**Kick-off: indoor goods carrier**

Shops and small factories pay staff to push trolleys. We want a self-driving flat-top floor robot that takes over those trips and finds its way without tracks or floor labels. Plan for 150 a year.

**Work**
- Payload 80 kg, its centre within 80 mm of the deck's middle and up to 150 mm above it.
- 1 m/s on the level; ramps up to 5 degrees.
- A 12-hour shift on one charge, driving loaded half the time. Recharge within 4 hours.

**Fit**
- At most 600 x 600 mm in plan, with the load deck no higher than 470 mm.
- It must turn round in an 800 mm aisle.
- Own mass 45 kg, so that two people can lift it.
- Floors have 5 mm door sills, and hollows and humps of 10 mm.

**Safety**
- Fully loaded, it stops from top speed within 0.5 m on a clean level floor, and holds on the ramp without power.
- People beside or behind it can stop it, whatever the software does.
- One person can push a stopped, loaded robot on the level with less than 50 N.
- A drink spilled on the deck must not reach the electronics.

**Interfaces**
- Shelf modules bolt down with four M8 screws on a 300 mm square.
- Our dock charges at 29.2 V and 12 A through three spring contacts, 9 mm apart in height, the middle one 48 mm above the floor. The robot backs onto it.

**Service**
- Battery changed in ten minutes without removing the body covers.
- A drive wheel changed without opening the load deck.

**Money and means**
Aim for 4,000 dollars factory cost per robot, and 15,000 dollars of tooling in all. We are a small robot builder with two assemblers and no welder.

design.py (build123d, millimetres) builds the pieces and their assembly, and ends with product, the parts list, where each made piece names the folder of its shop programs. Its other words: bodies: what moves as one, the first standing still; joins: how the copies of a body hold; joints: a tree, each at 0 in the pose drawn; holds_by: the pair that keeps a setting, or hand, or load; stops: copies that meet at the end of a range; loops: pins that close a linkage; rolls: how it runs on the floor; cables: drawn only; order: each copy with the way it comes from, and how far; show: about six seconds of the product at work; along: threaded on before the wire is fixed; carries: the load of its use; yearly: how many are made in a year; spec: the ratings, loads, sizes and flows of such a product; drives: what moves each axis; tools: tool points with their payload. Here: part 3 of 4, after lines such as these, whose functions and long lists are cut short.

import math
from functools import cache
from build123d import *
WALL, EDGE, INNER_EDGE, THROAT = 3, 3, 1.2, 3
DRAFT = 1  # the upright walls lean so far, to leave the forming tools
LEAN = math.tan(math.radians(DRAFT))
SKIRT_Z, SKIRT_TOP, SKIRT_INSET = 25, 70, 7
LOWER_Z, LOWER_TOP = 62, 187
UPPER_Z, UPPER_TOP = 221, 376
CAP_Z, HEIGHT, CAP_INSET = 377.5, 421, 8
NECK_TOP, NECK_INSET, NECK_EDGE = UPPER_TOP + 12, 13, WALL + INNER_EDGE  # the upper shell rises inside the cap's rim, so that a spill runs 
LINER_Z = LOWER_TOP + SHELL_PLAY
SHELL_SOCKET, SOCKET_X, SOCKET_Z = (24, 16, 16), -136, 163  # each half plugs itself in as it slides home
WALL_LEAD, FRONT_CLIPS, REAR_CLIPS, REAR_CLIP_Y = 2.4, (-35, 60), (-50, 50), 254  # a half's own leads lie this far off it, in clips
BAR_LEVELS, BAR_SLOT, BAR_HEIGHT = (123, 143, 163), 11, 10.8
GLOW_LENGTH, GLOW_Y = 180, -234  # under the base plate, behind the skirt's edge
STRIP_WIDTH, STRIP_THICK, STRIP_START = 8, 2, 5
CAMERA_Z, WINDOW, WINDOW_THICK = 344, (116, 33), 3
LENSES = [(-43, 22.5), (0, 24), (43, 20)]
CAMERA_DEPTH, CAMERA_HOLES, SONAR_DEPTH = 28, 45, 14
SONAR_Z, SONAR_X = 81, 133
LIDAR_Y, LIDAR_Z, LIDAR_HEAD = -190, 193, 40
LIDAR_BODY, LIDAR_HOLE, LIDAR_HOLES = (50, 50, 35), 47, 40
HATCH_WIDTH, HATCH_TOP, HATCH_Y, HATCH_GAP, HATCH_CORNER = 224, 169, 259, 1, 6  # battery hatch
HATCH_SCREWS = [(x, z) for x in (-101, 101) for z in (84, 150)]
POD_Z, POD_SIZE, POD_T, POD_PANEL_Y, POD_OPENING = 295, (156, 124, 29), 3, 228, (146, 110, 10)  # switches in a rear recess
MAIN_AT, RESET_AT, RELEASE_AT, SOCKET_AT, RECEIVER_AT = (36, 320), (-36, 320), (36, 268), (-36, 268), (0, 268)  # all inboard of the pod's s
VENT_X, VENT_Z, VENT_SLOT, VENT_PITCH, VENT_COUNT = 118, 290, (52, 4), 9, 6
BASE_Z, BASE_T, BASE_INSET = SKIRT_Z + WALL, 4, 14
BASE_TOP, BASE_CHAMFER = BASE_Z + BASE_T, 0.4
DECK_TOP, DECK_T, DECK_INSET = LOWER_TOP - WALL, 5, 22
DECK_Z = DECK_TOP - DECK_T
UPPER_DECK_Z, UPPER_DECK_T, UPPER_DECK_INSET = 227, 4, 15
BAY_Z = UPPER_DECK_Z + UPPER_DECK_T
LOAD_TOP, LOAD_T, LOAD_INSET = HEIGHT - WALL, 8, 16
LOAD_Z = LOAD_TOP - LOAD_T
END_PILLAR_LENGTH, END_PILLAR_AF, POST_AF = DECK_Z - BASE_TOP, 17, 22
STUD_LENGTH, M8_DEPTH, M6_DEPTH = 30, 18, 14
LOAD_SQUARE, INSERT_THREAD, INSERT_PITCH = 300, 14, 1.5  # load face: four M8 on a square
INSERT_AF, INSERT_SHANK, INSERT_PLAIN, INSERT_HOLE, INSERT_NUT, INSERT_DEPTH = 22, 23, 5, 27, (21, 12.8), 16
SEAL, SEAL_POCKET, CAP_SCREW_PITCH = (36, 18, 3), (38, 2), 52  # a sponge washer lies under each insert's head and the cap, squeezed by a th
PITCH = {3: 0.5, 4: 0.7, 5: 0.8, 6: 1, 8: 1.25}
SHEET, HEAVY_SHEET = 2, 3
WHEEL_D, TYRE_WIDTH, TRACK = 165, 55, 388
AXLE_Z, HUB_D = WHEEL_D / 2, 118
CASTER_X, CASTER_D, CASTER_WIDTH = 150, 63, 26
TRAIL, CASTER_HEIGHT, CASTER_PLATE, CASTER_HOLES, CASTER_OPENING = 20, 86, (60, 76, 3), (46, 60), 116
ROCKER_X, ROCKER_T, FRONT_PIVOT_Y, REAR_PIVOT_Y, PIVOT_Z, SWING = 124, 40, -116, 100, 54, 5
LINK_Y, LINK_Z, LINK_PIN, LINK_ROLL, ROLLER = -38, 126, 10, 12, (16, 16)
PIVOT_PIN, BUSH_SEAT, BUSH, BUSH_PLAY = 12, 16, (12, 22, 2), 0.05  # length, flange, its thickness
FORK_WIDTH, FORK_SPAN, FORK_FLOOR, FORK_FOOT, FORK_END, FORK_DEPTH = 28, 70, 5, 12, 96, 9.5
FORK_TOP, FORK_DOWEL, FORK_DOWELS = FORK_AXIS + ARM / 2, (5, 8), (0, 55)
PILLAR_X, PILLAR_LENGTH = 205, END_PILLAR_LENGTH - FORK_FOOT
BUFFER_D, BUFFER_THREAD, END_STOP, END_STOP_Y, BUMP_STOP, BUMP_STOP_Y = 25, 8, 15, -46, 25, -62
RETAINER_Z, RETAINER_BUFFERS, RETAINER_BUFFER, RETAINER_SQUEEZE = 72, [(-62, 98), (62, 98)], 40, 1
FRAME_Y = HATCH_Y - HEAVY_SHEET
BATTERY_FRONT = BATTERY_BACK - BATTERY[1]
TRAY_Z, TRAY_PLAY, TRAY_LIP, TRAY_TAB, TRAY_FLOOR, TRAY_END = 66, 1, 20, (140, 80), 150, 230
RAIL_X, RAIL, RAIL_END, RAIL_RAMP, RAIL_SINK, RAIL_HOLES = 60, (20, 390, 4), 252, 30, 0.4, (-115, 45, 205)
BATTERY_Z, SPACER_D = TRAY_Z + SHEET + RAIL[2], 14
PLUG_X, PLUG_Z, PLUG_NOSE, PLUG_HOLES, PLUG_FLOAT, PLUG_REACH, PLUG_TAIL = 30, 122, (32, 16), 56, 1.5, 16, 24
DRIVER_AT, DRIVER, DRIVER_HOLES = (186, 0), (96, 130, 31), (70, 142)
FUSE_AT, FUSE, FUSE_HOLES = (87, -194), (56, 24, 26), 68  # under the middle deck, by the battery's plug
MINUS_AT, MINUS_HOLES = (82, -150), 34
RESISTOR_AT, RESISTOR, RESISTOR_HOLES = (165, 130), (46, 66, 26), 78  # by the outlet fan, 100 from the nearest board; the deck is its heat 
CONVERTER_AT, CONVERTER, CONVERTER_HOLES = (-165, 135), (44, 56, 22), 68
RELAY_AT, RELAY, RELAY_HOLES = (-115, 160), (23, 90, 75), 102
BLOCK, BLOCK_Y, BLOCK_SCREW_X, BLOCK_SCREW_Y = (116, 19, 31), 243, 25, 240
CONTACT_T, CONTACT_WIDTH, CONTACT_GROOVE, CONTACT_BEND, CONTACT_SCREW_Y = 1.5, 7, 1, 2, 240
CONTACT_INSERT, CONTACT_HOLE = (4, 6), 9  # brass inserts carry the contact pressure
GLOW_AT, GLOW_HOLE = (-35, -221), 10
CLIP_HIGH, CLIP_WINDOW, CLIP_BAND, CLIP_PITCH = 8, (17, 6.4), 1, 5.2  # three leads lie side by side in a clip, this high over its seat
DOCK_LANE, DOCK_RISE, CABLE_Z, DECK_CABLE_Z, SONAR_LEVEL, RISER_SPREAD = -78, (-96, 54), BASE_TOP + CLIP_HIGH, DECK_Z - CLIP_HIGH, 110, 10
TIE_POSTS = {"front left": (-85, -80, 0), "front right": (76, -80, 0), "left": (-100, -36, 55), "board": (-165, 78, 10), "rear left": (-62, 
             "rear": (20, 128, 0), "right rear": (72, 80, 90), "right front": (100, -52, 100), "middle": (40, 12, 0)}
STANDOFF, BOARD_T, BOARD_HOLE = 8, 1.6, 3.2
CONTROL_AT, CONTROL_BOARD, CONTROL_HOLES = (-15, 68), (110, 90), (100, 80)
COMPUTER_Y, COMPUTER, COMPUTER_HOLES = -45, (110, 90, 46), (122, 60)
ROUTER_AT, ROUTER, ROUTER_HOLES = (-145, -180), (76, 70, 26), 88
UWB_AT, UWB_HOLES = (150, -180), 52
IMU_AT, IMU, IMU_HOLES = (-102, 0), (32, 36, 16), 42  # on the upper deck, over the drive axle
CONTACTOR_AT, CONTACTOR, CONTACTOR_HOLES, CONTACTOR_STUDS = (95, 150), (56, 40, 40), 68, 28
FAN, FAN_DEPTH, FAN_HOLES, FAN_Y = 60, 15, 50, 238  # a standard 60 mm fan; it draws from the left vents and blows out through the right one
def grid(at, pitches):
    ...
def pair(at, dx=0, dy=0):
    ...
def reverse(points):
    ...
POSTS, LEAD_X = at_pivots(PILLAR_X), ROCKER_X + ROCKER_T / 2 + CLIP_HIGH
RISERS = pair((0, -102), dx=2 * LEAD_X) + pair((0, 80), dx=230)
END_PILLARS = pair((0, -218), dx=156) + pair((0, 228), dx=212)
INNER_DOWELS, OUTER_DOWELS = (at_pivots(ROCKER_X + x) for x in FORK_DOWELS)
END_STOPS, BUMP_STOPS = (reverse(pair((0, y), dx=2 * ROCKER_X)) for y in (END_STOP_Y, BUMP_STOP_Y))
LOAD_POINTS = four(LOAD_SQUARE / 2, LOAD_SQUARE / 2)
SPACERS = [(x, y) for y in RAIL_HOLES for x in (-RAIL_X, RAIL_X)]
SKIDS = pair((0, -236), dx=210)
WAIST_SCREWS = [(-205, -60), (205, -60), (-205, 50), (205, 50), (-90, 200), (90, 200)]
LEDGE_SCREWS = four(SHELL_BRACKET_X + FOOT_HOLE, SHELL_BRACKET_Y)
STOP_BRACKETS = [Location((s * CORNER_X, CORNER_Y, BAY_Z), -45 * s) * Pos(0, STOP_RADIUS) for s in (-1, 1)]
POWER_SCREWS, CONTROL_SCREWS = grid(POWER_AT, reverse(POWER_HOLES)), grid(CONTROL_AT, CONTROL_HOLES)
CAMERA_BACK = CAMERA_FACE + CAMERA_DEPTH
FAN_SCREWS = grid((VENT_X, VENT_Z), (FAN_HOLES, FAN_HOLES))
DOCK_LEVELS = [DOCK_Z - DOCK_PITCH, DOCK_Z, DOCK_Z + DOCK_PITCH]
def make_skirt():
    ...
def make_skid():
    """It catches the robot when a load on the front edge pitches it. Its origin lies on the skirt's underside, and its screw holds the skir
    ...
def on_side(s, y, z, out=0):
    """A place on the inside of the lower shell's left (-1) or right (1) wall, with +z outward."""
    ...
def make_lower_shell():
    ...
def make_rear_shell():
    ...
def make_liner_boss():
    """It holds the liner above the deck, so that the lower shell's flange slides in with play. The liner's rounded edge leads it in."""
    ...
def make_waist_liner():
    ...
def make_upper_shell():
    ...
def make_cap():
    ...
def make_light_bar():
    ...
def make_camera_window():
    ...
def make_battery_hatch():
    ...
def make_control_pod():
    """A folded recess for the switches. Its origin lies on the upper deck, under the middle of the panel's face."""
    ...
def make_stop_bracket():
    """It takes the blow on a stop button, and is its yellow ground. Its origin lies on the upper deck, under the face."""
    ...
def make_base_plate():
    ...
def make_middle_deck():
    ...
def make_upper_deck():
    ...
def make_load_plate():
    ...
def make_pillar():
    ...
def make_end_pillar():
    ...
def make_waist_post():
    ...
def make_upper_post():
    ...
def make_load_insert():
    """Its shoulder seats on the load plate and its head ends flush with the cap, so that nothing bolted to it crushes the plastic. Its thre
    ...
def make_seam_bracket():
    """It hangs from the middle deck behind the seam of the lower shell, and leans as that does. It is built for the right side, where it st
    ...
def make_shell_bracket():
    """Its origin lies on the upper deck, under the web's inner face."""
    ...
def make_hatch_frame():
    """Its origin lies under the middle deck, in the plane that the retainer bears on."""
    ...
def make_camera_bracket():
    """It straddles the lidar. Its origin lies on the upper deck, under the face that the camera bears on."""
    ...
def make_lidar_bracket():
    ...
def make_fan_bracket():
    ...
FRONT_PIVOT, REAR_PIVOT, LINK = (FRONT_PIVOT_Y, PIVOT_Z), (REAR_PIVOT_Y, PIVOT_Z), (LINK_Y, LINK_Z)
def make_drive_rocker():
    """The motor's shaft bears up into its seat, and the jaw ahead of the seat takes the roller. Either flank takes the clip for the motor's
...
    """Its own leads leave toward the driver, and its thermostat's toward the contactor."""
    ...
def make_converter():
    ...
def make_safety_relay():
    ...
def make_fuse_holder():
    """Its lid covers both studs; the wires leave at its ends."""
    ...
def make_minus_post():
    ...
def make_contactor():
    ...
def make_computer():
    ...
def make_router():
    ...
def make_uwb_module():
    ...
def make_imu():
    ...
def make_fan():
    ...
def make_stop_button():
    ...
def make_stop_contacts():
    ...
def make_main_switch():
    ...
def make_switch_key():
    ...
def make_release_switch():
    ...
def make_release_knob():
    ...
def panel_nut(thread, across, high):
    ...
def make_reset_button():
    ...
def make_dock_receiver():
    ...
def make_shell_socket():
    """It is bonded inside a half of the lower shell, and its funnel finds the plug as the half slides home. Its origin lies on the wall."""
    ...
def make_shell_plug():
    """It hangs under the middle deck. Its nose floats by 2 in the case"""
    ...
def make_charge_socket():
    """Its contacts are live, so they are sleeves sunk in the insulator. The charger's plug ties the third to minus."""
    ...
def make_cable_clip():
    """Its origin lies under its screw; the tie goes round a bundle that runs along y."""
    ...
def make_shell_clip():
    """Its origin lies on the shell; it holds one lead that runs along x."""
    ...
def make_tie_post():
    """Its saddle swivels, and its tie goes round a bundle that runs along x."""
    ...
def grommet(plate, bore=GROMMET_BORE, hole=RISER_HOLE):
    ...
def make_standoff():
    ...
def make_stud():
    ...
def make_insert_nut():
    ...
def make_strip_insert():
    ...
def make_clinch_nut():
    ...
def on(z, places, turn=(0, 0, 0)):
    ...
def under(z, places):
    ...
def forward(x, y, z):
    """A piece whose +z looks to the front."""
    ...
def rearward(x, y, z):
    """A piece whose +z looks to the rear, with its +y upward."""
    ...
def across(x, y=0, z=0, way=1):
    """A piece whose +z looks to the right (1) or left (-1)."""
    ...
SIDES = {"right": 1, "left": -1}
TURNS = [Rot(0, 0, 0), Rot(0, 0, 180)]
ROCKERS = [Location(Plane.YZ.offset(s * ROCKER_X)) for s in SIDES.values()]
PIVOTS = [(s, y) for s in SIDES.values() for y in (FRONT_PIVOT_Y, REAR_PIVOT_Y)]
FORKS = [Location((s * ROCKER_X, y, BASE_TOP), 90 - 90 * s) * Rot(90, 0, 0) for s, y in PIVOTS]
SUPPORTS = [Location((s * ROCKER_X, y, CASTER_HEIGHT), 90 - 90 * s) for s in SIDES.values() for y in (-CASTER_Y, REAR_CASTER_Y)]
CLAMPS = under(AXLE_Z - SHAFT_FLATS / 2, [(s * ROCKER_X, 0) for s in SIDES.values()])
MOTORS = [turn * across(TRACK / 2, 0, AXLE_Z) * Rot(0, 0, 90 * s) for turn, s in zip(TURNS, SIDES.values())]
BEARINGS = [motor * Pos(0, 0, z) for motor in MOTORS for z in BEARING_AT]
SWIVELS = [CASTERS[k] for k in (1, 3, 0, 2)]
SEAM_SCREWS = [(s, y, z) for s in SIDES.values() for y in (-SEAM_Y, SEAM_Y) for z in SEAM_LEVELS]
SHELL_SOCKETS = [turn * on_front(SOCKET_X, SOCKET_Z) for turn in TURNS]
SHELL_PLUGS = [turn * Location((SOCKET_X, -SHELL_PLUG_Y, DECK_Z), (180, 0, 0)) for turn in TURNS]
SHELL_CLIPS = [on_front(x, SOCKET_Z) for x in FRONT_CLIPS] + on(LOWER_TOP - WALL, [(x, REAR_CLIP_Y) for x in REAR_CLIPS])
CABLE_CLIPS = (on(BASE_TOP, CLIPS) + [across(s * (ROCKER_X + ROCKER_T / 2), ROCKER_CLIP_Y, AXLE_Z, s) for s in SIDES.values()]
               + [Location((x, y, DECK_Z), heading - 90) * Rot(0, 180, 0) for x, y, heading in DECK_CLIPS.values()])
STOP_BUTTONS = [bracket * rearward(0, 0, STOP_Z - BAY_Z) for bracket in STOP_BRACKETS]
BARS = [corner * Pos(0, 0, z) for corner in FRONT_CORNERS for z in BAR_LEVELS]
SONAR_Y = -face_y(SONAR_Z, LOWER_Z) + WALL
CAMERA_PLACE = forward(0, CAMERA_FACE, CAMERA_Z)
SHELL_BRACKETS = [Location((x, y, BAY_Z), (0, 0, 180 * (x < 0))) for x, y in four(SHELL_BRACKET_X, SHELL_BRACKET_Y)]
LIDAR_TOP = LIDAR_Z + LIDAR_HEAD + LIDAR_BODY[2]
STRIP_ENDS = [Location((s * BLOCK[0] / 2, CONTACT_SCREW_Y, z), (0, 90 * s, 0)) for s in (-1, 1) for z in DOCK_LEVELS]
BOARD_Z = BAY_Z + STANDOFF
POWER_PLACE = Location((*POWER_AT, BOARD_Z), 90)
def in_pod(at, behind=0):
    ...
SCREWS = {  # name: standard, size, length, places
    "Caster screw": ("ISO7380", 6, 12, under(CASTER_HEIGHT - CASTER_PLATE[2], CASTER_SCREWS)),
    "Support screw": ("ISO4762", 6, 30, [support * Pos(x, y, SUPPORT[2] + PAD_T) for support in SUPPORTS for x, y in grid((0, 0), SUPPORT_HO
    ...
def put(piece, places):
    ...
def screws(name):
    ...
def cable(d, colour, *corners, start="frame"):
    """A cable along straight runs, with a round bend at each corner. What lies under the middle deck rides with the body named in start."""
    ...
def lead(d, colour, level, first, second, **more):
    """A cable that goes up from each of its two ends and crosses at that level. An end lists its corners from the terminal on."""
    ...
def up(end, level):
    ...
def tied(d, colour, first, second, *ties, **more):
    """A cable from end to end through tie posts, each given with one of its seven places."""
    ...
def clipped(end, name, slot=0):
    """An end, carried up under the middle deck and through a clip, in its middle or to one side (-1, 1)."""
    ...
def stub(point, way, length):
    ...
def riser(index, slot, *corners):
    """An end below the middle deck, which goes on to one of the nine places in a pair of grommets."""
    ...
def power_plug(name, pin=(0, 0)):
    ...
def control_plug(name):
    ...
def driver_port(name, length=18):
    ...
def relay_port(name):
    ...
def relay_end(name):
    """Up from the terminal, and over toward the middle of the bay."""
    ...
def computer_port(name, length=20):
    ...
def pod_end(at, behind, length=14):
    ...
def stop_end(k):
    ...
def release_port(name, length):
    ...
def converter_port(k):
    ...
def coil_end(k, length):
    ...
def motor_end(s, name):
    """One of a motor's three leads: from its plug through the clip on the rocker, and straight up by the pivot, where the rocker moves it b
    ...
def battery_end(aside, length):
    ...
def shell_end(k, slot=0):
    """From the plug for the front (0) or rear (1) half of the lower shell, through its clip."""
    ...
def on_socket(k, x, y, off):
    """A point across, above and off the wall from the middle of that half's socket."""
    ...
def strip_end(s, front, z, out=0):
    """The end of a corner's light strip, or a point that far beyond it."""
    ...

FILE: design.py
def strip_leads(side):
    """Two-core leads chain the three strips of a corner from the front half's socket."""
    s, (low, middle, high) = SIDES[side], BAR_LEVELS
    links = [cable(3.2, "white", strip_end(s, front, a), strip_end(s, front, a, 11), strip_end(s, front, b, 11), strip_end(s, front, b)) for front, a, b in ((False, high, middle), (True, middle, low))]
    feed = [on_socket(0, x, 0, WALL_LEAD) for x in (SHELL_SOCKET[0] / 2, -2 * SOCKET_X - 30)] if s > 0 else [on_socket(0, -SHELL_SOCKET[0] / 2, 0, 4)]
    return [cable(3.2, "white", *feed, strip_end(s, True, high, 5), strip_end(s, True, high)), *links]


def sonar_plug(x, way=1):
    """Way is 1 at the front and -1 at the rear."""
    return [(x, way * (SONAR_Y + SONAR_DEPTH / 2), SONAR_Z + 13.5)]


def dock_end(k):
    """From a charging strip along the base plate, and up between the battery tray and the rocker."""
    x, lug = DOCK_LANE + CLIP_PITCH * (k - 1), (-BLOCK[0] / 2 - CONTACT_T - 3, CONTACT_SCREW_Y, DOCK_LEVELS[k])
    rise = (DOCK_RISE[0], DOCK_RISE[1] - 7 * k)
    return [lug, (x, *lug[1:]), (x, 210, lug[2]), (x, 175, CABLE_Z), (x, rise[1] + 28, CABLE_Z), (*rise, CABLE_Z), (*rise, DECK_Z - 16)]


UP, DOWN, FRONT, REAR, RIGHT, LEFT = (0, 0, 1), (0, 0, -1), (0, -1, 0), (0, 1, 0), (1, 0, 0), (-1, 0, 0)
FUSE_IN, FUSE_OUT = [stub((x, y, DECK_Z - 16), way, 20) for (x, y), way in zip(pair(FUSE_AT, dx=FUSE[0]), (LEFT, RIGHT))]
CONTACTOR_IN, CONTACTOR_OUT = [(x, y, BAY_Z + CONTACTOR[2] + 12) for x, y in pair(CONTACTOR_AT, dx=CONTACTOR_STUDS)]
SWITCH_OUT, SWITCH_IN = pair(MAIN_AT, dy=20)
RESISTOR_END = stub((RESISTOR_AT[0] - 15, RESISTOR_AT[1] - RESISTOR[1] / 2 - PORT, BAY_Z + 16), FRONT, 15)
THERMOSTAT_END = stub((RESISTOR_AT[0] - RESISTOR[0] / 2 - PORT, RESISTOR_AT[1] - 20, BAY_Z + 12), LEFT, 8)
IMU_END = stub((IMU_AT[0], IMU_AT[1] + IMU[1] / 2 + PORT, BAY_Z + 11), REAR, 12)
REAR_SONAR_LINK = [*sonar_plug(SONAR_X - 5, -1), *[(x, REAR_CLIP_Y, LOWER_TOP - WALL - WALL_LEAD) for x in (SONAR_X - 15, 15 - SONAR_X)], *sonar_plug(5 - SONAR_X, -1)]
GLOW_END = [(GLOW_AT[0], GLOW_Y + STRIP_WIDTH / 2, SKIRT_Z + 1), (GLOW_AT[0], GLOW_AT[1] - 5, SKIRT_Z + 0.4), *stub((GLOW_AT[0], GLOW_AT[1] + 2, SKIRT_Z + 0.4), UP, 60)]


def lug(stud, way, length=18, d=5):
    """A wire that leaves a stud sideways, from its ring lug."""
    return stub(stub(stud, way, d / 2)[1], way, length)


def switch_lug(at, way):
    return lug((at[0], POD_PANEL_Y - POD_T - 40, at[1]), way)


def minus_lug(z, way):
    return lug((*MINUS_AT, BAY_Z + z), way, d=6)


def copies(name, count=None):
    return [f"{name}-{k + 1}" for k in range(count or len(SCREWS[name][3]))]


def some(name, *numbers):
    return [f"{name}-{k}" for k in numbers]


def step(what, way=(0, 0, 1), travel=60):
    return {"put": [what] if isinstance(what, str) else what, "from": list(way), "travel": travel}


def group(name, first, *steps):
    return {"group": name, "steps": [{"put": [first] if isinstance(first, str) else first}, *steps]}


def made(name, material, finish, **more):
    return {name: {"folder": name.lower().replace(" ", "_"), "material": material, "finish": finish, **more}}


def thread(male, d, start, end, pitch=None):
    return {"male": male, "d": d, "pitch": pitch or PITCH[d], "from": list(start), "to": list(end)}


def bought(name, finish, grams, material="ABS", **more):
    return {"bought": name, "finish": finish, "material": material, "grams": grams, **more}


if __name__ == "__main__":
    assembly = Compound(children=[
        Location((0, 0, BASE_Z)) * make_base_plate(),  # Base plate-1
        Location((0, 0, DECK_Z)) * make_middle_deck(),  # Middle deck-1
        Location((0, 0, UPPER_DECK_Z)) * make_upper_deck(),  # Upper deck-1
        Location((0, 0, LOAD_Z)) * make_load_plate(),  # Load plate-1
        *put(make_pillar(), on(BASE_TOP + FORK_FOOT, POSTS)),  # Pillar
        *put(make_end_pillar(), on(BASE_TOP, END_PILLARS)),  # End pillar
        *put(make_waist_post(), on(DECK_TOP, POSTS)),  # Waist post
        *put(make_upper_post(), on(BAY_Z, POSTS)),  # Upper post
        *put(make_stud(), on((DECK_Z + DECK_TOP + STUD_LENGTH) / 2, POSTS) + on((UPPER_DECK_Z + BAY_Z + STUD_LENGTH) / 2, POSTS)),  # Stud
        *put(make_load_insert(), on(LOAD_TOP, LOAD_POINTS)),  # Load insert
        *put(ring(*SEAL), on(LOAD_TOP - SEAL_POCKET[1], LOAD_POINTS)),  # Insert seal
        *put(make_insert_nut(), under(LOAD_Z, LOAD_POINTS)),  # Insert nut
        *put(make_cable_clip(), CABLE_CLIPS),  # Cable clip
        *put(make_tie_post(), [Location((x, y, BAY_Z), heading) for x, y, heading in TIE_POSTS.values()]),  # Tie post
        Location((0, 0, SKIRT_Z)) * make_skirt(),  # Skirt-1
        *put(make_skid(), under(SKIRT_Z, SKIDS)),  # Skid
        Location((0, 0, LOWER_Z)) * make_lower_shell(),  # Lower shell-1
        Location((0, 0, LOWER_Z)) * make_rear_shell(),  # Rear shell-1
        *put(make_seam_bracket(), TURNS),  # Seam bracket
        *put(make_clinch_nut(), [on_side(*at, -SHEET) * Rot(180, 0, 0) for at in SEAM_SCREWS]),  # Seam nut
        *put(make_shell_socket(), SHELL_SOCKETS),  # Shell socket
        *put(make_shell_plug(), SHELL_PLUGS),  # Shell plug
        *put(make_shell_clip(), SHELL_CLIPS),  # Shell clip
        *put(make_liner_boss(), on(DECK_TOP, WAIST_SCREWS)),  # Liner boss
        Location((0, 0, LINER_Z)) * make_waist_liner(),  # Waist liner-1
        Location((0, 0, UPPER_Z)) * make_upper_shell(),  # Upper shell-1
        Location((0, 0, CAP_Z)) * make_cap(),  # Cap-1
        *put(make_light_bar(), BARS),  # Light bar
        *put(make_light_strip(), BARS),  # Light strip
        Location((0, GLOW_Y, BASE_Z)) * make_glow_strip(),  # Glow strip-1
        *put(make_shell_bracket(), SHELL_BRACKETS),  # Shell bracket
        *put(make_clinch_nut(), under(NECK_TOP - WALL - HEAVY_SHEET, LEDGE_SCREWS)),  # Ledge nut
        Location((0, FRAME_Y, DECK_Z)) * make_hatch_frame(),  # Hatch frame-1
        *put(make_clinch_nut(), [forward(x, FRAME_Y - HEAVY_SHEET, z) for x, z in HATCH_SCREWS]),  # Hatch nut
        rearward(0, HATCH_Y, LOWER_Z) * make_battery_hatch(),  # Battery hatch-1
        *put(make_pivot_fork(), FORKS),  # Pivot fork

        *put(dowel(*FORK_DOWEL), on(BASE_Z, INNER_DOWELS + OUTER_DOWELS)),  # Fork dowel
        *put(dowel(PIVOT_PIN, FORK_SPAN), [across(s * ROCKER_X - FORK_SPAN / 2, y, PIVOT_Z) for s, y in PIVOTS]),  # Pivot pin
        *put(make_pivot_bush(), [across(s * ROCKER_X + way * ROCKER_T / 2, y, PIVOT_Z, way) for s, y in PIVOTS for way in (1, -1)]),  # Pivot bush
        *put(make_drive_rocker(), ROCKERS),  # Drive rocker
        *put(make_caster_rocker(), ROCKERS),  # Caster rocker
        *put(dowel(LINK_PIN, ROCKER_T), [place * Pos(*LINK, -ROCKER_T / 2) for place in ROCKERS]),  # Link pin
        *put(make_link_roller(), [place * Pos(*LINK, -ROLLER[1] / 2) for place in ROCKERS]),  # Link roller
        *put(buffer(END_STOP), on(BASE_TOP, END_STOPS)),  # End stop
        *put(buffer(BUMP_STOP), under(DECK_Z, BUMP_STOPS)),  # Bump stop
        *put(make_caster_support(), SUPPORTS),  # Caster support
        *put(make_caster_plate(), on(0, SWIVELS)),  # Caster plate
        *put(make_caster_fork(), on(0, SWIVELS)),  # Caster fork
        *put(make_caster_wheel(), [across(x, y + TRAIL, CASTER_D / 2) for x, y in SWIVELS]),  # Caster wheel
        *put(make_shaft_clamp(), CLAMPS),  # Shaft clamp
        *put(make_motor_brake(), MOTORS),  # Motor brake
        *put(make_brake_disc(), MOTORS),  # Brake disc
        *put(make_motor_stator(), MOTORS),  # Motor stator
        *put(make_motor_encoder(), [m * Pos(0, 0, 3) for m in MOTORS]),  # Motor encoder
        *put(make_hub_bearing_inner(), BEARINGS),  # Hub bearing inner
        *put(make_hub_bearing_outer(), BEARINGS),  # Hub bearing outer
        *put(make_motor_hub(), MOTORS),  # Motor hub
        *put(make_motor_magnets(), [m * Pos(0, 0, -CORE_WIDTH / 2) for m in MOTORS]),  # Motor magnets
        *put(make_motor_cover(), MOTORS),  # Motor cover
        *put(make_tyre(), MOTORS),  # Tyre
        *put(make_tray_spacer(), on(BASE_TOP, SPACERS)),  # Tray spacer
        Location((0, 0, TRAY_Z)) * make_battery_tray(),  # Battery tray-1
        *put(make_battery_rail(), on(TRAY_Z + SHEET, pair((0, 0), dx=2 * RAIL_X))),  # Battery rail
        rearward(PLUG_X, BATTERY_FRONT - SHEET, PLUG_Z) * make_plug_frame(),  # Plug frame-1
        rearward(PLUG_X, BATTERY_FRONT - SHEET, PLUG_Z) * make_battery_plug(),  # Battery plug-1
        Location((0, BATTERY_FRONT, BATTERY_Z)) * make_battery(),  # Battery-1
        rearward(0, FRAME_Y, LOWER_Z) * make_battery_retainer(),  # Battery retainer-1
        *put(buffer(RETAINER_BUFFER), [forward(x, FRAME_Y, z) for x, z in RETAINER_BUFFERS]),  # Battery buffer
        Location((0, BLOCK_Y, BASE_TOP)) * make_charging_block(),  # Charging block-1
        *put(make_charging_strip(), [Location((0, BLOCK_Y, z)) for z in DOCK_LEVELS]),  # Charging strip
        *put(make_strip_insert(), STRIP_ENDS),  # Strip insert
        Location((*DRIVER_AT, BAY_Z)) * make_motor_driver(),  # Motor driver-1
        Location((*RESISTOR_AT, BAY_Z)) * make_brake_resistor(),  # Brake resistor-1
        Location((*RELAY_AT, BAY_Z)) * make_safety_relay(),  # Safety relay-1
        Location((*CONVERTER_AT, BAY_Z)) * make_converter(),  # Safety converter-1
        Location((*FUSE_AT, DECK_Z), (180, 0, 0)) * make_fuse_holder(),  # Main fuse-1
        Location((*MINUS_AT, BAY_Z)) * make_minus_post(),  # Minus post-1
        *put(make_standoff(), on(BAY_Z, POWER_SCREWS + CONTROL_SCREWS)),  # Standoff
        POWER_PLACE * make_power_board(),  # Power board-1
        Location((*CONTROL_AT, BOARD_Z)) * make_controller_board(),  # Controller board-1
        *put(grommet(DECK_T), on(DECK_Z, RISERS)),  # Deck grommet
        *put(grommet(UPPER_DECK_T), on(UPPER_DECK_Z, RISERS)),  # Bay grommet
        Location((*GLOW_AT, BASE_Z)) * grommet(BASE_T, GLOW_HOLE - 3, GLOW_HOLE),  # Base grommet-1
        Location((*IMU_AT, BAY_Z)) * make_imu(),  # Inertial unit-1
        forward(0, SONAR_Y, SONAR_Z) * Rot(-DRAFT, 0, 0) * make_middle_sonar(),  # Middle sonar-1
        *put(make_side_sonar(), [turn * forward(x, SONAR_Y, SONAR_Z) * Rot(-DRAFT, 0, 0) for turn in TURNS for x in (-SONAR_X, SONAR_X)]),  # Side sonar
        Location((0, LIDAR_Y, BAY_Z)) * make_lidar_bracket(),  # Lidar bracket-1
        Location((0, LIDAR_Y, LIDAR_Z)) * make_lidar(),  # Lidar-1
        Location((0, CAMERA_BACK, BAY_Z)) * make_camera_bracket(),  # Camera bracket-1
        CAMERA_PLACE * make_camera(),  # Camera-1
        *put(make_camera_lens(), [CAMERA_PLACE * Pos(x, 0) for x, _ in LENSES]),  # Camera lens
        CAMERA_PLACE * Pos(LENSES[0][0], 0) * make_lens_ring(),  # Lens ring-1
        CAMERA_PLACE * make_camera_window(),  # Camera window-1
        Location((0, COMPUTER_Y, BAY_Z)) * make_computer(),  # Computer-1
        Location((*ROUTER_AT, BAY_Z)) * make_router(),  # Router-1
        Location((*UWB_AT, BAY_Z)) * make_uwb_module(),  # UWB module-1
        Location((*CONTACTOR_AT, BAY_Z)) * make_contactor(),  # Contactor-1
        Location((VENT_X, FAN_Y, BAY_Z)) * make_fan_bracket(),  # Fan bracket-1
        rearward(VENT_X, FAN_Y, VENT_Z) * make_fan(),  # Fan-1
        *put(make_clinch_nut(), [forward(x, FAN_Y - SHEET, z) for x, z in FAN_SCREWS]),  # Fan nut
        Location((0, POD_PANEL_Y, BAY_Z)) * make_control_pod(),  # Control pod-1
        *put(make_stop_bracket(), STOP_BRACKETS),  # Stop bracket
        *put(make_stop_button(), STOP_BUTTONS),  # Stop button
        *put(make_stop_contacts(), STOP_BUTTONS),  # Stop contacts
        in_pod(RECEIVER_AT) * make_dock_receiver(),  # Dock receiver-1
        in_pod(MAIN_AT) * make_main_switch(),  # Main switch-1
        in_pod(MAIN_AT) * make_switch_key(),  # Switch key-1
        in_pod(RELEASE_AT) * make_release_switch(),  # Release switch-1
        in_pod(RELEASE_AT) * make_release_knob(),  # Release knob-1
        *put(panel_nut(22, 27, 5), [in_pod(MAIN_AT), in_pod(RELEASE_AT)]),  # Switch nut
        in_pod(RESET_AT) * make_reset_button(),  # Reset button-1
        in_pod(SOCKET_AT) * make_charge_socket(),  # Charge socket-1
        *put(panel_nut(16, 19, 3), [in_pod(at, POD_T + 3) for at in (RESET_AT, SOCKET_AT, RECEIVER_AT)]),  # Panel nut
        *screws("Caster screw"),  # Caster screw
        *screws("Support screw"),  # Support screw
        *screws("Pin screw"),  # Pin screw
        *screws("Fork screw"),  # Fork screw
        *screws("Foot screw"),  # Foot screw
        *screws("Buffer screw"),  # Buffer screw
        *screws("Clamp screw"),  # Clamp screw
        *screws("Pillar screw"),  # Pillar screw
        *screws("Deck screw"),  # Deck screw
        *screws("Load plate screw"),  # Load plate screw
        *screws("Cap screw"),  # Cap screw
        *screws("Seam foot screw"),  # Seam foot screw
        *screws("Seam screw"),  # Seam screw
        *screws("Clip screw"),  # Clip screw
        *screws("Hanger screw"),  # Hanger screw
        *screws("Block screw"),  # Block screw
        *screws("Strip screw"),  # Strip screw
        *screws("Board screw"),  # Board screw
        *screws("Tray screw"),  # Tray screw
        *screws("Plug screw"),  # Plug screw
        *screws("Retainer screw"),  # Retainer screw
        *screws("Frame screw"),  # Frame screw
        *screws("IMU screw"),  # IMU screw
        *screws("Waist screw"),  # Waist screw
        *screws("Bay screw"),  # Bay screw
        *screws("Bracket screw"),  # Bracket screw
        *screws("Lidar screw"),  # Lidar screw
        *screws("Fan screw"),  # Fan screw
        *screws("Pod screw"),  # Pod screw
        *screws("Ledge screw"),  # Ledge screw
        *screws("Camera screw"),  # Camera screw
        *screws("Camera foot screw"),  # Camera foot screw
        *screws("Skirt screw"),  # Skirt screw
        *screws("Skid screw"),  # Skid screw
        *screws("Hatch screw"),  # Hatch screw
    ])

CASTER_NAMES = [f"{end} {side}" for side in SIDES for end in ("front", "rear")]
HUB_MOTOR = "hub servo motor 6.5 inch 24 V 160 W, 8 N m, with 1400 line encoder, Hall sensors and spring-applied brake 8 N m, 24 V 10 W"
CASTER = "swivel plate caster 63 x 26, 60 kg"
ISOLATOR = "battery isolator switch 48 V 50 A, with its key"
BRAKE_RELEASE = "rotary cam switch 22 mm, 2 positions with spring return to run, 4 changeover poles, 30 V 6 A"
SHELL_CONNECTOR = "floating blind-mate drawer connector, 8 poles 3 A"
CAMERA = "RGB-D camera 5 V 2.5 W, USB 3"
BATTERY_PLUG = "floating blind-mate battery connector, 2 poles 50 A and 2 signal pins"
ALU, SHEET_ALU, STEEL = "aluminium 6061-T6", "aluminium 5052-H32", "mild steel S235"


def both(name, k):
    """The k-th pair of copies: 1 is the first two, 2 the next two."""
    return some(name, 2 * k - 1, 2 * k)


def quad(name, k):
    return some(name, *range(4 * k - 3, 4 * k + 1))


def stator_parts(k):
    return [f"Motor stator-{k}", f"Motor encoder-{k}", f"Motor brake-{k}", *both("Hub bearing inner", k)]


def rotor_parts(k):
    return [f"Motor hub-{k}", f"Motor magnets-{k}", f"Motor cover-{k}", f"Tyre-{k}", f"Brake disc-{k}", *both("Hub bearing outer", k)]


def rocker_parts(n):
    """What both kinds of rocker carry at pivot n: 1 and 3 are the front ones."""
    return [*both("Pivot bush", n), f"Caster support-{n}", *quad("Support screw", n), f"Caster plate-{n}", *quad("Caster screw", n)]


def rocker_steps(n):
    """A rocker gets its bushes and its caster's support, and is pinned into its fork."""
    return [step(f"Pivot bush-{2 * n - 1}", RIGHT, 20), step(f"Pivot bush-{2 * n}", LEFT, 20), step(f"Caster support-{n}", DOWN, 15), step(quad("Support screw", n), UP, 35),
            step(f"Pivot fork-{n}", DOWN, 40), step(f"Pivot pin-{n}", LEFT if n < 3 else RIGHT, 75), step(both("Pin screw", n), UP, 15)]


def bottom_thread(size, depth):
    return thread(False, size, (0, 0, 0), (0, 0, depth))


def top_thread(size, depth, top):
    return thread(False, size, (0, 0, top), (0, 0, top - depth))


def both_ends(size, depth, length):
    return [bottom_thread(size, depth), top_thread(size, depth, length)]


product = {
    "name": "GMR goods moving robot",
    "yearly": 150,
    "pieces": {
        **made("Skirt", "ABS", "#7d7e7e plastic"),
        **made("Skid", "acetal (POM)", "black plastic"),
        **made("Lower shell", "ABS", "#e2e2e0 plastic"),
        **made("Rear shell", "ABS", "#e2e2e0 plastic"),
        **made("Liner boss", "ABS", "#b4b5b5 plastic"),
        **made("Waist liner", "ABS", "#b4b5b5 plastic"),
        **made("Upper shell", "ABS", "#e2e2e0 plastic"),
        **made("Cap", "ABS", "#e2e2e0 plastic"),
        **made("Battery hatch", "ABS V0", "#e2e2e0 plastic"),
        **made("Light bar", "acrylic", "#10f5f5 plastic"),
        **made("Camera window", "acrylic", "#3c3d3f plastic"),
        **made("Control pod", SHEET_ALU, "dark grey paint"),
        **made("Stop bracket", STEEL, "yellow paint"),
        **made("Base plate", STEEL, "dark grey paint"),
        **made("Middle deck", ALU, "aluminium"),
        **made("Upper deck", ALU, "aluminium"),
        **made("Load plate", ALU, "aluminium"),
        **made("Pillar", ALU, "aluminium", threads=both_ends(8, M8_DEPTH, PILLAR_LENGTH)),
        **made("End pillar", ALU, "aluminium", threads=both_ends(6, M6_DEPTH, END_PILLAR_LENGTH)),
        **made("Waist post", ALU, "aluminium", threads=both_ends(8, M8_DEPTH, UPPER_DECK_Z - DECK_TOP)),
        **made("Upper post", ALU, "aluminium", threads=both_ends(8, M8_DEPTH, LOAD_Z - BAY_Z)),
        **made("Load insert", "stainless steel 303", "stainless steel", threads=[thread(True, INSERT_THREAD, (0, 0, -INSERT_PLAIN), (0, 0, -INSERT_SHANK), INSERT_PITCH),
                                                                              top_thread(8, INSERT_DEPTH, WALL)]),
        **made("Seam bracket", STEEL, "zinc steel"),
        **made("Shell bracket", STEEL, "zinc steel"),
        **made("Hatch frame", STEEL, "zinc steel"),
        **made("Fan bracket", STEEL, "zinc steel"),
        **made("Battery retainer", SHEET_ALU, "aluminium"),
        **made("Camera bracket", SHEET_ALU, "aluminium"),
        **made("Lidar bracket", SHEET_ALU, "aluminium"),
        **made("Battery tray", SHEET_ALU, "aluminium"),
        **made("Battery rail", "acetal (POM)", "black plastic"),
        **made("Tray spacer", ALU, "aluminium"),
        **made("Drive rocker", ALU, "aluminium"),
        **made("Caster rocker", ALU, "aluminium"),
        **made("Pivot fork", ALU, "aluminium"),
        **made("Caster support", ALU, "aluminium"),
        **made("Shaft clamp", ALU, "aluminium"),
        **made("Charging block", "acetal (POM)", "black plastic"),
        **made("Charging strip", "copper", "nickel"),
        **made("Power board", "FR4", "green plastic"),
        **made("Controller board", "FR4", "green plastic"),
        "Motor stator": bought(HUB_MOTOR, "copper", 1350, "steel"),
        "Motor encoder": bought(HUB_MOTOR, "green plastic", 20, "FR4"),
        "Motor brake": bought(HUB_MOTOR, "black paint", 520, "steel"),
        "Brake disc": bought(HUB_MOTOR, "dark grey plastic", 45, "steel"),
        "Hub bearing inner": bought(HUB_MOTOR, "steel", 14, "steel"),
        "Hub bearing outer": bought(HUB_MOTOR, "steel", 26, "steel"),
        "Motor hub": bought(HUB_MOTOR, "black paint", 550, "aluminium"),
        "Motor magnets": bought(HUB_MOTOR, "nickel", 215, "steel"),
        "Motor cover": bought(HUB_MOTOR, "black paint", 150, "aluminium"),
        "Tyre": bought(HUB_MOTOR, "black rubber", 520, "rubber"),
        "Caster plate": bought(CASTER, "zinc steel", 170, "steel"),
        "Caster fork": bought(CASTER, "zinc steel", 150, "steel"),
        "Caster wheel": bought(CASTER, "#23393d plastic", 100, "PA6"),
        "Pivot pin": bought(f"ground parallel pin ISO 2338, {PIVOT_PIN} h8 x {FORK_SPAN}", "steel", 62, "steel"),
        "Link pin": {"bought": f"ISO2338 {LINK_PIN}x{ROCKER_T}"},
        "Fork dowel": {"bought": f"ISO2338 {FORK_DOWEL[0]}x{FORK_DOWEL[1]}"},
        "Pivot bush": bought("flanged oil-impregnated sintered bronze bush 12 x 16 x 12", "bronze", 11, "bronze"),
        "Link roller": bought("oil-impregnated sintered bronze bush 10 x 16 x 16", "bronze", 13, "bronze"),
        **{name: bought(f"rubber buffer {BUFFER_D} x {high} with M6 female thread", "black rubber", grams, "rubber", threads=[bottom_thread(6, BUFFER_THREAD)])
           for name, high, grams in (("End stop", END_STOP, 15), ("Bump stop", BUMP_STOP, 20), ("Battery buffer", RETAINER_BUFFER, 28))},
        "Battery": bought("LiFePO4 battery 25.6 V 40 Ah with protection board, thermistor and RS485", "#1c5fc0 plastic", 8500),
        "Plug frame": bought(BATTERY_PLUG, "dark grey plastic", 15, threads=[thread(False, 4, (x, y, 0), (x, y, -8)) for x, y in pair((0, 0), dx=PLUG_HOLES)]),
        "Battery plug": bought(BATTERY_PLUG, "dark grey plastic", 35),
        "Main fuse": bought("MIDI fuse 40 A 58 V in its covered holder", "black plastic", 55),
        "Minus post": bought("insulated terminal post M6, 100 A", "black plastic", 35),
        "Main switch": bought(ISOLATOR, "black plastic", 80, threads=[thread(True, 22, (0, 0, -POD_T), (0, 0, 11), 1)]),
        "Switch key": bought(ISOLATOR, "red plastic", 5),
        "Release switch": bought(BRAKE_RELEASE, "black plastic", 65, threads=[thread(True, 22, (0, 0, -POD_T), (0, 0, 9), 1)]),
        "Release knob": bought(BRAKE_RELEASE, "yellow plastic", 5),
        "Switch nut": bought("panel nut M22 x 1", "nickel", 10, "brass", threads=[thread(False, 22, (0, 0, 0), (0, 0, 5), 1)]),
        "Contactor": bought("DC contactor 50 A with mirror contact, coil 24 V 3 W", "black plastic", 190),
        "Motor driver": bought("dual hub servo driver 24 V, 2 x 15 A, 30 A peak, CAN, with soft start, enable input, PWM brake outputs and chopper", "black paint", 430, "aluminium"),
        "Brake resistor": bought("aluminium-clad brake resistor 10 ohm 100 W, with manual-reset thermostat 100 C", "gold", 120, "aluminium"),
        "Safety relay": bought("two-channel safety relay 24 V 2 W with monitored reset, 3 contacts 6 A", "yellow plastic", 150),
        "Safety converter": bought("buck-boost converter, 18 to 36 V in, regulated 24 V 2 A out", "aluminium", 90, "aluminium"),
        "Computer": bought("fan-cooled Linux navigation computer 12 V 20 W", "dark grey paint", 600, "aluminium"),
        "Router": bought("5G router 5 V 5 W with antennas", "black paint", 200, "aluminium"),
        "UWB module": bought("ultra-wideband positioning module 5 V 1 W, USB", "white plastic", 50),
        "Inertial unit": bought("inertial measurement unit 5 V 0.3 W", "orange paint", 35, "aluminium"),
        "Lidar": bought("2D lidar 270 degrees, 905 nm, 12 V 3 W, Ethernet", "#505153 plastic", 150, threads=[
            thread(False, 3, (x, y, LIDAR_TOP - LIDAR_Z), (x, y, LIDAR_TOP - LIDAR_Z - 8)) for x, y in grid((0, 0), (LIDAR_HOLES, LIDAR_HOLES))]),
        "Camera": bought(CAMERA, "#2c2d2f plastic", 110, threads=[thread(False, 4, (x, 0, -CAMERA_DEPTH), (x, 0, 8 - CAMERA_DEPTH)) for x in (-CAMERA_HOLES, CAMERA_HOLES)]),
        "Camera lens": bought(CAMERA, "#22386a plastic", 1, "glass"),
        "Lens ring": bought(CAMERA, "copper", 1, "aluminium"),
        "Middle sonar": bought("ultrasonic range sensor 12 V 0.2 W, RS485, long range", "#e2e2e0 plastic", 18),
        "Side sonar": bought("ultrasonic range sensor 12 V 0.2 W, RS485, short range", "#e2e2e0 plastic", 14),
        "Dock receiver": bought("infrared dock beacon receiver 5 V 0.1 W, M16", "black plastic", 12, threads=[thread(True, 16, (0, 0, 0), (0, 0, -22), 1)]),
        "Shell socket": bought(SHELL_CONNECTOR, "black plastic", 6),
        "Shell plug": bought(SHELL_CONNECTOR, "black plastic", 12),
        "Insert seal": bought(f"closed-cell EPDM sponge washer {SEAL[1]} x {SEAL[0]} x {SEAL[2]}", "black rubber", 0.4, "foam"),
        "Light strip": bought("sealed LED strip 12 V 0.7 W, 140 long", "white plastic", 4),
        "Glow strip": bought("self-adhesive sealed LED strip 12 V 1.3 W, 180 long", "#10f5f5 plastic", 8),
        "Fan": bought("fan 60 x 15, 12 V 1.2 W", "black plastic", 35),
        "Stop button": bought("emergency stop button 22 mm, twist release", "red plastic", 30, threads=[thread(True, 22, (0, 0, -POD_T), (0, 0, -14), 1)]),
        "Stop contacts": bought("stop switch contact block, 2 NC, 24 V 3 A, with its ring nut", "yellow plastic", 35, threads=[thread(False, 22, (0, 0, -POD_T), (0, 0, -POD_T - 13), 1)]),
        "Reset button": bought("push button 16 mm, 24 V 2 A", "stainless steel", 18, "steel", threads=[thread(True, 16, (0, 0, 0), (0, 0, -22), 1)]),
        "Charge socket": bought("panel socket 16 mm, 3 sunk female poles, 16 A", "nickel", 16, "brass", threads=[thread(True, 16, (0, 0, 0), (0, 0, -16), 1)]),
        "Panel nut": bought("panel nut M16 x 1", "nickel", 3, "brass", threads=[thread(False, 16, (0, 0, 0), (0, 0, 3), 1)]),
        "Deck grommet": bought("rubber grommet 30 x 36 for 5 mm plate", "black rubber", 4, "rubber"),
        "Bay grommet": bought("rubber grommet 30 x 36 for 4 mm plate", "black rubber", 3, "rubber"),
        "Base grommet": bought("rubber grommet 7 x 10 for 4 mm plate", "black rubber", 1, "rubber"),
        "Standoff": bought("hexagon standoff M3 x 8, male and female", "brass", 1.5, "brass", threads=[thread(True, 3, (0, 0, 0), (0, 0, -4)), top_thread(3, 6, STANDOFF)]),
        "Cable clip": bought("screw-down cable tie mount with its tie", "white plastic", 1, "PA6"),
        "Shell clip": bought("self-adhesive cable clip for 3 mm leads", "white plastic", 0.3, "PA6"),
        "Tie post": bought("harness stand-off M4 x 60 with swivel saddle and cable tie", "black plastic", 6, "PA6-GF30", threads=[thread(True, 4, (0, 0, 0), (0, 0, -UPPER_DECK_T))]),
        "Stud": {"bought": f"ROD M8x{STUD_LENGTH}"},
        "Insert nut": bought("hexagon nut ISO 8673, M14 fine thread", "zinc steel", 25, "steel", threads=[thread(False, INSERT_THREAD, (0, 0, 0), (0, 0, INSERT_NUT[1]), INSERT_PITCH)]),
        "Strip insert": {"bought": f"INSERT M3x{CONTACT_INSERT[1]}"},
        "Fan nut": {"bought": "CLINCH M4"},
        "Seam nut": {"bought": "CLINCH M4"},
        "Ledge nut": {"bought": "CLINCH M4"},
        "Hatch nut": {"bought": "CLINCH M4"},
        **{name: {"bought": f"{standard} M{size}x{length}"} for name, (standard, size, length, _) in SCREWS.items()},
    },
    "bodies": {
        "frame": ["Base plate-1"],
        **{f"{side} drive rocker": [f"Drive rocker-{k}", *rocker_parts(2 * k - 1), f"Shaft clamp-{k}", *quad("Clamp screw", k), *stator_parts(k), f"Cable clip-{k + 2}", f"Clip screw-{k + 2}"]
           for k, side in enumerate(SIDES, 1)},
        **{f"{side} caster rocker": [f"Caster rocker-{k}", *rocker_parts(2 * k), f"Link pin-{k}", f"Link roller-{k}"] for k, side in enumerate(SIDES, 1)},
        **{f"{side} wheel": rotor_parts(k) for k, side in enumerate(SIDES, 1)},
        **{f"{name} fork": [f"Caster fork-{k}"] for k, name in enumerate(CASTER_NAMES, 1)},
        **{f"{name} roller": [f"Caster wheel-{k}"] for k, name in enumerate(CASTER_NAMES, 1)},
    },
    "joins": [
        *[[bush, f"{kind} rocker-{k}", "press"] for k in (1, 2) for kind, n in (("Drive", 2 * k - 1), ("Caster", 2 * k)) for bush in both("Pivot bush", n)],
        *[[f"Link pin-{k}", f"Caster rocker-{k}", "press"] for k in (1, 2)],
        *[[f"Fork dowel-{k + 4 * row}", f"Pivot fork-{n}", "press"] for row in (0, 1) for k, n in enumerate((3, 1, 4, 2), 1)],
        *[[nut, f"Seam bracket-{k}", "press"] for k in (1, 2) for nut in quad("Seam nut", k)],
        *[[f"Ledge nut-{k}", f"Shell bracket-{k}", "press"] for k in range(1, 5)],
        *[[nut, "Hatch frame-1", "press"] for nut in copies("Hatch nut", 4)],
        *[[nut, "Fan bracket-1", "press"] for nut in copies("Fan nut", 4)],
        *[[insert, "Charging block-1", "press"] for insert in copies("Strip insert", 6)],  # knurled, and sunk in hot
        *[[bar, "Lower shell-1", "glue"] for bar in copies("Light bar", 6)],
        *[[f"Light strip-{k}", f"Light bar-{k}", "glue"] for k in range(1, 7)],  # lit side to the bar, with clear adhesive
        *[[unit, "Lower shell-1", "glue"] for unit in ("Middle sonar-1", *both("Side sonar", 1), "Shell socket-1", *both("Shell clip", 1))],
        *[[unit, "Rear shell-1", "glue"] for unit in (*both("Side sonar", 2), "Shell socket-2", *both("Shell clip", 2))],
        *[[boss, "Waist liner-1", "glue"] for boss in copies("Liner boss", 6)],
        ["Glow strip-1", "Base plate-1", "glue"],
        ["Camera window-1", "Camera-1", "glue"],
    ],
    "joints": [
        *[{"name": f"{side} rocker", "type": "hinge", "on": "frame", "moves": f"{side} drive rocker", "at": [s * ROCKER_X, *FRONT_PIVOT], "axis": RIGHT, "range": [-SWING, SWING], "holds_by": "load"}
          for side, s in SIDES.items()],
        *[{"name": f"{side} rear rocker", "type": "hinge", "on": "frame", "moves": f"{side} caster rocker", "at": [s * ROCKER_X, *REAR_PIVOT], "axis": RIGHT} for side, s in SIDES.items()],
        *[{"name": f"{side} drive", "type": "hinge", "on": f"{side} drive rocker", "moves": f"{side} wheel", "at": [s * TRACK / 2, 0, AXLE_Z], "axis": RIGHT} for side, s in SIDES.items()],
        *[{"name": f"{name} swivel", "type": "hinge", "on": f"{name.split()[1]} {'drive' if y < 0 else 'caster'} rocker", "moves": f"{name} fork", "at": [x, y, 74], "axis": UP}
          for name, (x, y) in zip(CASTER_NAMES, SWIVELS)],
        *[{"name": f"{name} caster", "type": "hinge", "on": f"{name} fork", "moves": f"{name} roller", "at": [x, y + TRAIL, CASTER_D / 2], "axis": RIGHT} for name, (x, y) in zip(CASTER_NAMES, SWIVELS)],
    ],
    "loops": [{"between": [f"{side} drive rocker", f"{side} caster rocker"], "type": "slot", "at": [s * ROCKER_X, *LINK], "axis": RIGHT, "along": REAR} for side, s in SIDES.items()],
    "stops": [{"joint": f"{side} rocker", "at": at, "between": [f"Drive rocker-{k}", f"{stop}-{k}"]} for k, side in enumerate(SIDES, 1) for at, stop in ((-SWING, "End stop"), (SWING, "Bump stop"))],
    # 694 degrees a second is 1 m/s. The two wheels pull 194 N, and 364 N at the peak; 130 kg ask 90 N to speed up at 0.5 m/s2, and 137 N to climb 5 degrees.
    # With full load the tyres carry 445 N at rest, 505 N starting uphill and 365 N in a brake stop. The brakes hold 194 N; on 5 degrees the weight pulls 111 N.
    # With full load they stop it from 1 m/s in 0.3 m on a clean floor (0.6), and in 0.37 m, skidding, on a dusty one (0.4).
    # On slopes, which the inertial unit reports, it drives 0.7 m/s and speeds up at 0.3 m/s2; down 5 degrees it then stops in 0.3 m, or 0.5 m on dust.
    "drives": [{"joint": f"{side} drive", "by": [f"Motor stator-{k}", f"Motor hub-{k}"], "rated": 8, "peak": 15, "speed": 694, "brake": True} for k, side in enumerate(SIDES, 1)],
    # The load's centre lies within 80 of the cap's middle, and up to 150 above it. At worst, the front casters keep 21 N (load aft, 0.5 m/s2 up 5 degrees)
    # and the rear ones 7 N (load forward, brake stop), so that the rockers never fall to their stops.
    "tools": [{"on": "Cap-1", "at": [0, 0, HEIGHT], "payload_kg": 80}],
    "rolls": {"along": FRONT, "wheels": [*[[f"{side} drive", f"Tyre-{k}"] for k, side in enumerate(SIDES, 1)], *[[f"{name} caster", f"Caster wheel-{k}"] for k, name in enumerate(CASTER_NAMES, 1)]]},
    "carries": [{"on": copies("Load insert", 4), "newtons": 785}],
    # Rails:
    #   25.6 V, 40 A: battery, main fuse, main switch, contactor, motor driver (2 x 8 A rated, 2 x 18 A peak), on 6 mm2 wires; the return goes by the minus post.
    #                 Only 65 of wire lie between the battery's plug and the fuse.
    #   25.6 V, 7.5 A: from the contactor's live stud to the power board's inlet fuse, on 4 mm2 wires that the main fuse protects.
    #   24 V, 2 A: power board to the safety converter, which holds 24 V from 18 to 36 V, and on to the safety relay. Its contacts feed the contactor's coil and both brakes,
    #              and close the driver's enable loop. The driver holds the released brakes at half voltage, 5 W for both.
    #   22 to 26 V, 2 A: brake release, from the battery's side of the main switch through a fuse and 3.3 ohm on the power board to the release switch.
    #   29.2 V, 12 A: charging, through that board's 15 A fuse to the battery's side of the main switch, so that the key isolates the robot while it charges. It takes 3.5 h.
    #                The dock strips are dead until the dock's pilot strip closes a relay. The hand charger's plug locks the drives out by the socket's third pole.
    #   12 V, 3 A: power board to the computer, which feeds the lidar (12 V) and the camera and UWB module (USB, 5 V).
    #   12 V, 3 A: power board to the controller, which feeds the lights, fan and sonars, and makes its own 5 V and 3.3 V.
    #   5 V, 2 A: power board to the router.
    # It takes 55 W standing, 69 W driving empty and 91 W driving loaded. Nine tenths of the battery's 1024 Wh last 12.6 h if it drives loaded half the time, and 10 h without a halt.
    # Each hub motor has a phase cable and an encoder and Hall cable to its channel of the driver, which the controller commands over CAN, and a brake cable to the release switch.
    # Set to run, that switch joins both brakes to the driver. Held at push, against its spring, it feeds them from the battery, also with the key out, a stop button down or the driver dead,
    # and its other two poles open both stop channels, so that the drives stay off until it is let go and reset. Loaded, the robot then rolls with 25 N.
    # It shuts down with a tenth of its charge left, which frees the brakes for 4 h; on a dead battery the hand charger feeds them.
    # The driver's chopper burns braking energy that the battery refuses in the brake resistor. It starts at 31 V, 6 % over the charger and under the board's 33 V clamp,
    # and takes 96 W, against 65 J a stop and 60 W down 5 degrees. The resistor's thermostat lies in series with the contactor's coil, and cuts the driver off battery and charger.
    # Both contacts of either stop button open the safety relay, which at once cuts the contactor, the enable loop and the brakes' supply, whatever the program does.
    # It stays open until the reset button is pressed, and closes only if the contactor's mirror contact says that this has opened. Any loss of power applies the brakes.
    # The lidar sees the 205 degrees that the waist leaves free. The robot backs only onto its dock, by the dock receiver, and 0.3 m off a sill for a run-up,
    # both at 0.1 m/s and watched by the rear sonars. It doesn't set off once the inertial unit has seen it pitch forward by more than 3 degrees while standing.
    # The sonars and the battery share the controller's biased RS485 bus, and the inertial unit has its serial input. Its 5 V output and the dock receiver's are shifted to 3.3 V.
    # On the controller, RS485, CAN and USB have a TVS array at each plug. On either board, each pin-out has a plug series and pin count of its own.
    # No lead hangs free by a wheel: the motors' leads ride on their rockers, 12 from the tyres, and the shells' leads stay clipped to the shells and under the middle deck.
    "cables": [
        cable(5.5, "red", *up(battery_end(9, 20), FUSE_IN[0][2]), FUSE_IN[0]),
        tied(5.5, "red", riser(1, 5, *clipped(FUSE_OUT, "plus")), switch_lug(SWITCH_IN, RIGHT), ("right front", 1), ("right rear", 3)),
        lead(5.5, "black", 284, riser(1, 3, *clipped(battery_end(0, 20), "minus")), [(*MINUS_AT, BAY_Z + 35)]),
        lead(5.5, "red", SWITCH_OUT[1], switch_lug(SWITCH_OUT, RIGHT), [CONTACTOR_IN]),
        tied(5.5, "red", up([CONTACTOR_OUT], 312), driver_port("plus", 18), ("right rear", 4)),
        lead(5.5, "black", 290, driver_port("minus", 18), minus_lug(24, REAR)),
        tied(4.3, "red", power_plug("battery", (0, 3.6)), lug((*CONTACTOR_IN[:2], CONTACTOR_IN[2] - 5), LEFT), ("rear left", 4), ("rear", 6)),
        tied(4.3, "black", up(power_plug("battery", (0, -3.6)), 340), minus_lug(30, LEFT), ("front left", 6)),
        tied(4.3, "red", power_plug("charge"), switch_lug(SWITCH_IN, LEFT), ("board", 4), ("rear left", 2)),
        tied(3, "black", riser(2, 7, *dock_end(0)), power_plug("dock", (5, 0)), ("board", 0)),
        tied(3, "yellow", riser(2, 4, *dock_end(1)), power_plug("dock"), ("board", 2)),
        tied(3, "red", riser(2, 5, *dock_end(2)), power_plug("dock", (-5, 0)), ("board", 3)),
        tied(5, "black", power_plug("socket"), pod_end(SOCKET_AT, 24, 24), ("board", 6), ("rear left", 6)),
        lead(2.4, "grey", SOCKET_AT[1], lug(pod_end(SOCKET_AT, 21)[0], RIGHT, 10, d=10), control_plug("inhibit")),
        tied(4.5, "black", up(power_plug("computer"), 330), computer_port("supply", 32), ("front left", 3)),
        tied(4.5, "grey", power_plug("controller"), control_plug("supply"), ("left", 5)),

        lead(3.5, "black", 280, power_plug("router"), [(ROUTER_AT[0] + 20, ROUTER_AT[1] + 10, BAY_Z + ROUTER[2] + PORT)]),
        lead(3.5, "yellow", 276, power_plug("safety"), converter_port(0)),
        lead(3.5, "yellow", 328, converter_port(1), relay_port("supply")),
        tied(5, "black", motor_end(1, "motor"), driver_port("right motor", 26), ("right front", 3), start="right drive rocker"),
        tied(3.5, "black", motor_end(1, "encoder"), driver_port("right encoder", 22), ("right front", 2), start="right drive rocker"),
        tied(3, "black", motor_end(1, "brake"), release_port("right brake", 26), ("right front", 4), ("right rear", 5), start="right drive rocker"),
        tied(5, "black", motor_end(-1, "motor"), driver_port("left motor", 30), ("front left", 2), ("front right", 5), start="left drive rocker"),
        tied(3.5, "black", motor_end(-1, "encoder"), driver_port("left encoder", 36), ("front left", 4), ("front right", 3), start="left drive rocker"),
        tied(3, "black", motor_end(-1, "brake"), release_port("left brake", 20), ("front left", 5), ("front right", 4), ("right front", 0), ("right rear", 6), start="left drive rocker"),
        tied(4, "black", release_port("driver", 32), driver_port("brakes", 36), ("right rear", 2)),
        tied(4, "yellow", relay_end("release"), release_port("relay", 20), ("relay", 6)),
        tied(3.5, "red", power_plug("release"), release_port("supply", 14), ("board", 5), ("rear left", 5)),
        lead(4.3, "white", 286, driver_port("resistor", 16), RESISTOR_END),
        tied(3.5, "blue", control_plug("driver"), driver_port("bus", 44), ("middle", 2)),
        tied(4, "yellow", relay_end("driver"), up(driver_port("safety", 14), 324), ("relay", 0), ("rear", 2)),
        tied(4, "yellow", relay_end("contactor"), coil_end(0, 14), ("relay", 4), ("rear", 4)),
        cable(3, "yellow", *coil_end(1, 12), *reverse(THERMOSTAT_END)),
        lead(3, "yellow", 326, relay_port("controller"), control_plug("safety")),
        lead(3, "grey", 348, relay_port("reset"), pod_end(RESET_AT, 30)),
        lead(4, "yellow", 348, relay_port("left stop"), stop_end(0)),
        tied(4, "yellow", relay_end("right stop"), stop_end(1), ("relay", 5), ("rear", 5)),
        tied(3, "grey", riser(0, 8, *clipped(battery_end(-9, 16), "signals", -1)), control_plug("battery"), ("left", 0)),
        lead(3, "grey", RECEIVER_AT[1], pod_end(RECEIVER_AT, 30), control_plug("receiver")),
        lead(3, "grey", 274, IMU_END, control_plug("imu")),
        tied(3, "grey", riser(0, 3, *shell_end(0, 0)), control_plug("sonar"), ("left", 6)),
        cable(3, "grey", on_socket(0, -2, -SHELL_SOCKET[1] / 2, 7), *sonar_plug(-SONAR_X - 5)),
        lead(3, "grey", SONAR_LEVEL, sonar_plug(-SONAR_X + 5), sonar_plug(-5)),
        lead(3, "grey", SONAR_LEVEL, sonar_plug(5), sonar_plug(SONAR_X - 5)),
        tied(3, "grey", up(riser(3, 8, *shell_end(1)), 324), control_plug("rear sonar"), ("middle", 3)),
        cable(3, "grey", on_socket(1, -2, -SHELL_SOCKET[1] / 2, 7), *sonar_plug(SONAR_X + 5, -1)),
        cable(3, "grey", *REAR_SONAR_LINK),
        tied(3.2, "white", riser(0, 1, *shell_end(0, -1)), control_plug("left lights"), ("left", 1)),
        tied(3.2, "white", riser(0, 4, *shell_end(0, 1)), control_plug("right lights"), ("left", 4)),
        *strip_leads("left"),
        *strip_leads("right"),
        tied(2, "white", riser(0, 7, *clipped(GLOW_END, "signals", 1)), control_plug("glow"), ("left", 3)),
        lead(2.4, "black", 336, control_plug("fan"), [(VENT_X, FAN_Y + 8, VENT_Z + FAN / 2)]),
        lead(3.5, "black", BAY_Z + 34, control_plug("computer"), [(CONTROL_AT[0], COMPUTER_Y + COMPUTER[1] / 2 + PORT, BAY_Z + 34)]),
        lead(5, "blue", 284, stub((0, LIDAR_Y + LIDAR_BODY[1] / 2 + PORT, LIDAR_Z + LIDAR_HEAD + 16), REAR, 16), computer_port("lidar", 16)),
        lead(4.5, "black", CAMERA_Z, [(0, CAMERA_BACK + PORT, CAMERA_Z)], computer_port("camera")),
        lead(5, "blue", BAY_Z + 14, stub((ROUTER_AT[0] + ROUTER[0] / 2 + PORT, ROUTER_AT[1] + 24, BAY_Z + 14), RIGHT, 30), computer_port("router", 30)),
        lead(3.5, "black", 300, stub((UWB_AT[0] - 25 - PORT, UWB_AT[1] + 10, BAY_Z + 14), LEFT, 12), computer_port("uwb")),
    ],
    "order": [
        {"put": ["Base plate-1"]},
        step(["Base grommet-1", *copies("Cable clip", 2), *copies("End stop", 2)], UP, 15),
        step(both("Clip screw", 1), UP, 15),
        step(["Glow strip-1", *both("Buffer screw", 1)], DOWN, 15),
        *[s for k, side in enumerate(SIDES, 1) for s in (
            group(f"{side} drive rocker", f"Drive rocker-{k}", *rocker_steps(2 * k - 1), step(some("Fork dowel", 3 - k, 7 - k), DOWN, 10),
                  *[step(f"{name}-{k + 2}", (SIDES[side], 0, 0), 15) for name in ("Cable clip", "Clip screw")]),
            group(f"{side} caster rocker", f"Caster rocker-{k}", step(f"Link roller-{k}", FRONT, 30), step(f"Link pin-{k}", RIGHT, 45), *rocker_steps(2 * k)),
            step(f"@{side} drive rocker"),
            {"put": [f"@{side} caster rocker"], "path": [[0, 32, 0], [0, 0, 130]]})],
        step(some("Fork dowel", 3, 4, 7, 8), DOWN, 10),
        step(copies("Fork screw"), DOWN, 15),
        step(copies("End pillar", 4)),
        step(copies("Foot screw"), DOWN, 20),
        step(copies("Pillar", 4)),
        step(copies("Pillar screw"), DOWN, 35),
        step(quad("Stud", 1), UP, 20),
        group("dock contacts", "Charging block-1", step(some("Strip insert", 1, 2, 3), LEFT, 15), step(some("Strip insert", 4, 5, 6), RIGHT, 15),
              step(copies("Charging strip", 3), REAR, 30), step(some("Strip screw", 1, 2, 3), LEFT, 15), step(some("Strip screw", 4, 5, 6), RIGHT, 15)),
        step("@dock contacts"),
        step(copies("Block screw"), UP, 40),
        step(copies("Tray spacer", 6)),
        group("tray", "Battery tray-1", step(["Plug frame-1", "Battery plug-1"], FRONT, 30), step(copies("Plug screw"), REAR, 15)),
        step("@tray", UP, 140),
        step(copies("Battery rail", 2), REAR, 400),
        step(copies("Tray screw"), UP, 50),
        group("hatch frame", "Hatch frame-1", step(copies("Hatch nut", 4), FRONT, 15)),
        *[group(f"{side} seam", f"Seam bracket-{k}", step(quad("Seam nut", k), (-s, 0, -round(LEAN, 4)), 15)) for k, (side, s) in enumerate(SIDES.items(), 1)],
        group("middle deck", "Middle deck-1", step(copies("Deck grommet", 4), UP, 20), step("@hatch frame", DOWN), step(copies("Frame screw"), DOWN, 15),
              *[step(f"@{side} seam", DOWN, 30) for side in SIDES], step(copies("Seam foot screw"), DOWN, 15), step(copies("Bump stop", 2), DOWN, 15), step(both("Buffer screw", 2), UP, 15),
              step(["Main fuse-1", *copies("Shell plug", 2), *copies("Cable clip", len(CABLE_CLIPS))[4:]], DOWN, 30), step(copies("Hanger screw") + copies("Clip screw")[4:], DOWN, 15)),
        step("@middle deck", UP, 130),
        step(copies("Deck screw"), UP, 20),
        step(copies("Waist post", 4), UP, 20),
        step(quad("Stud", 2), UP, 20),
        group("liner", "Waist liner-1", step(copies("Liner boss", 6), DOWN, 15)),
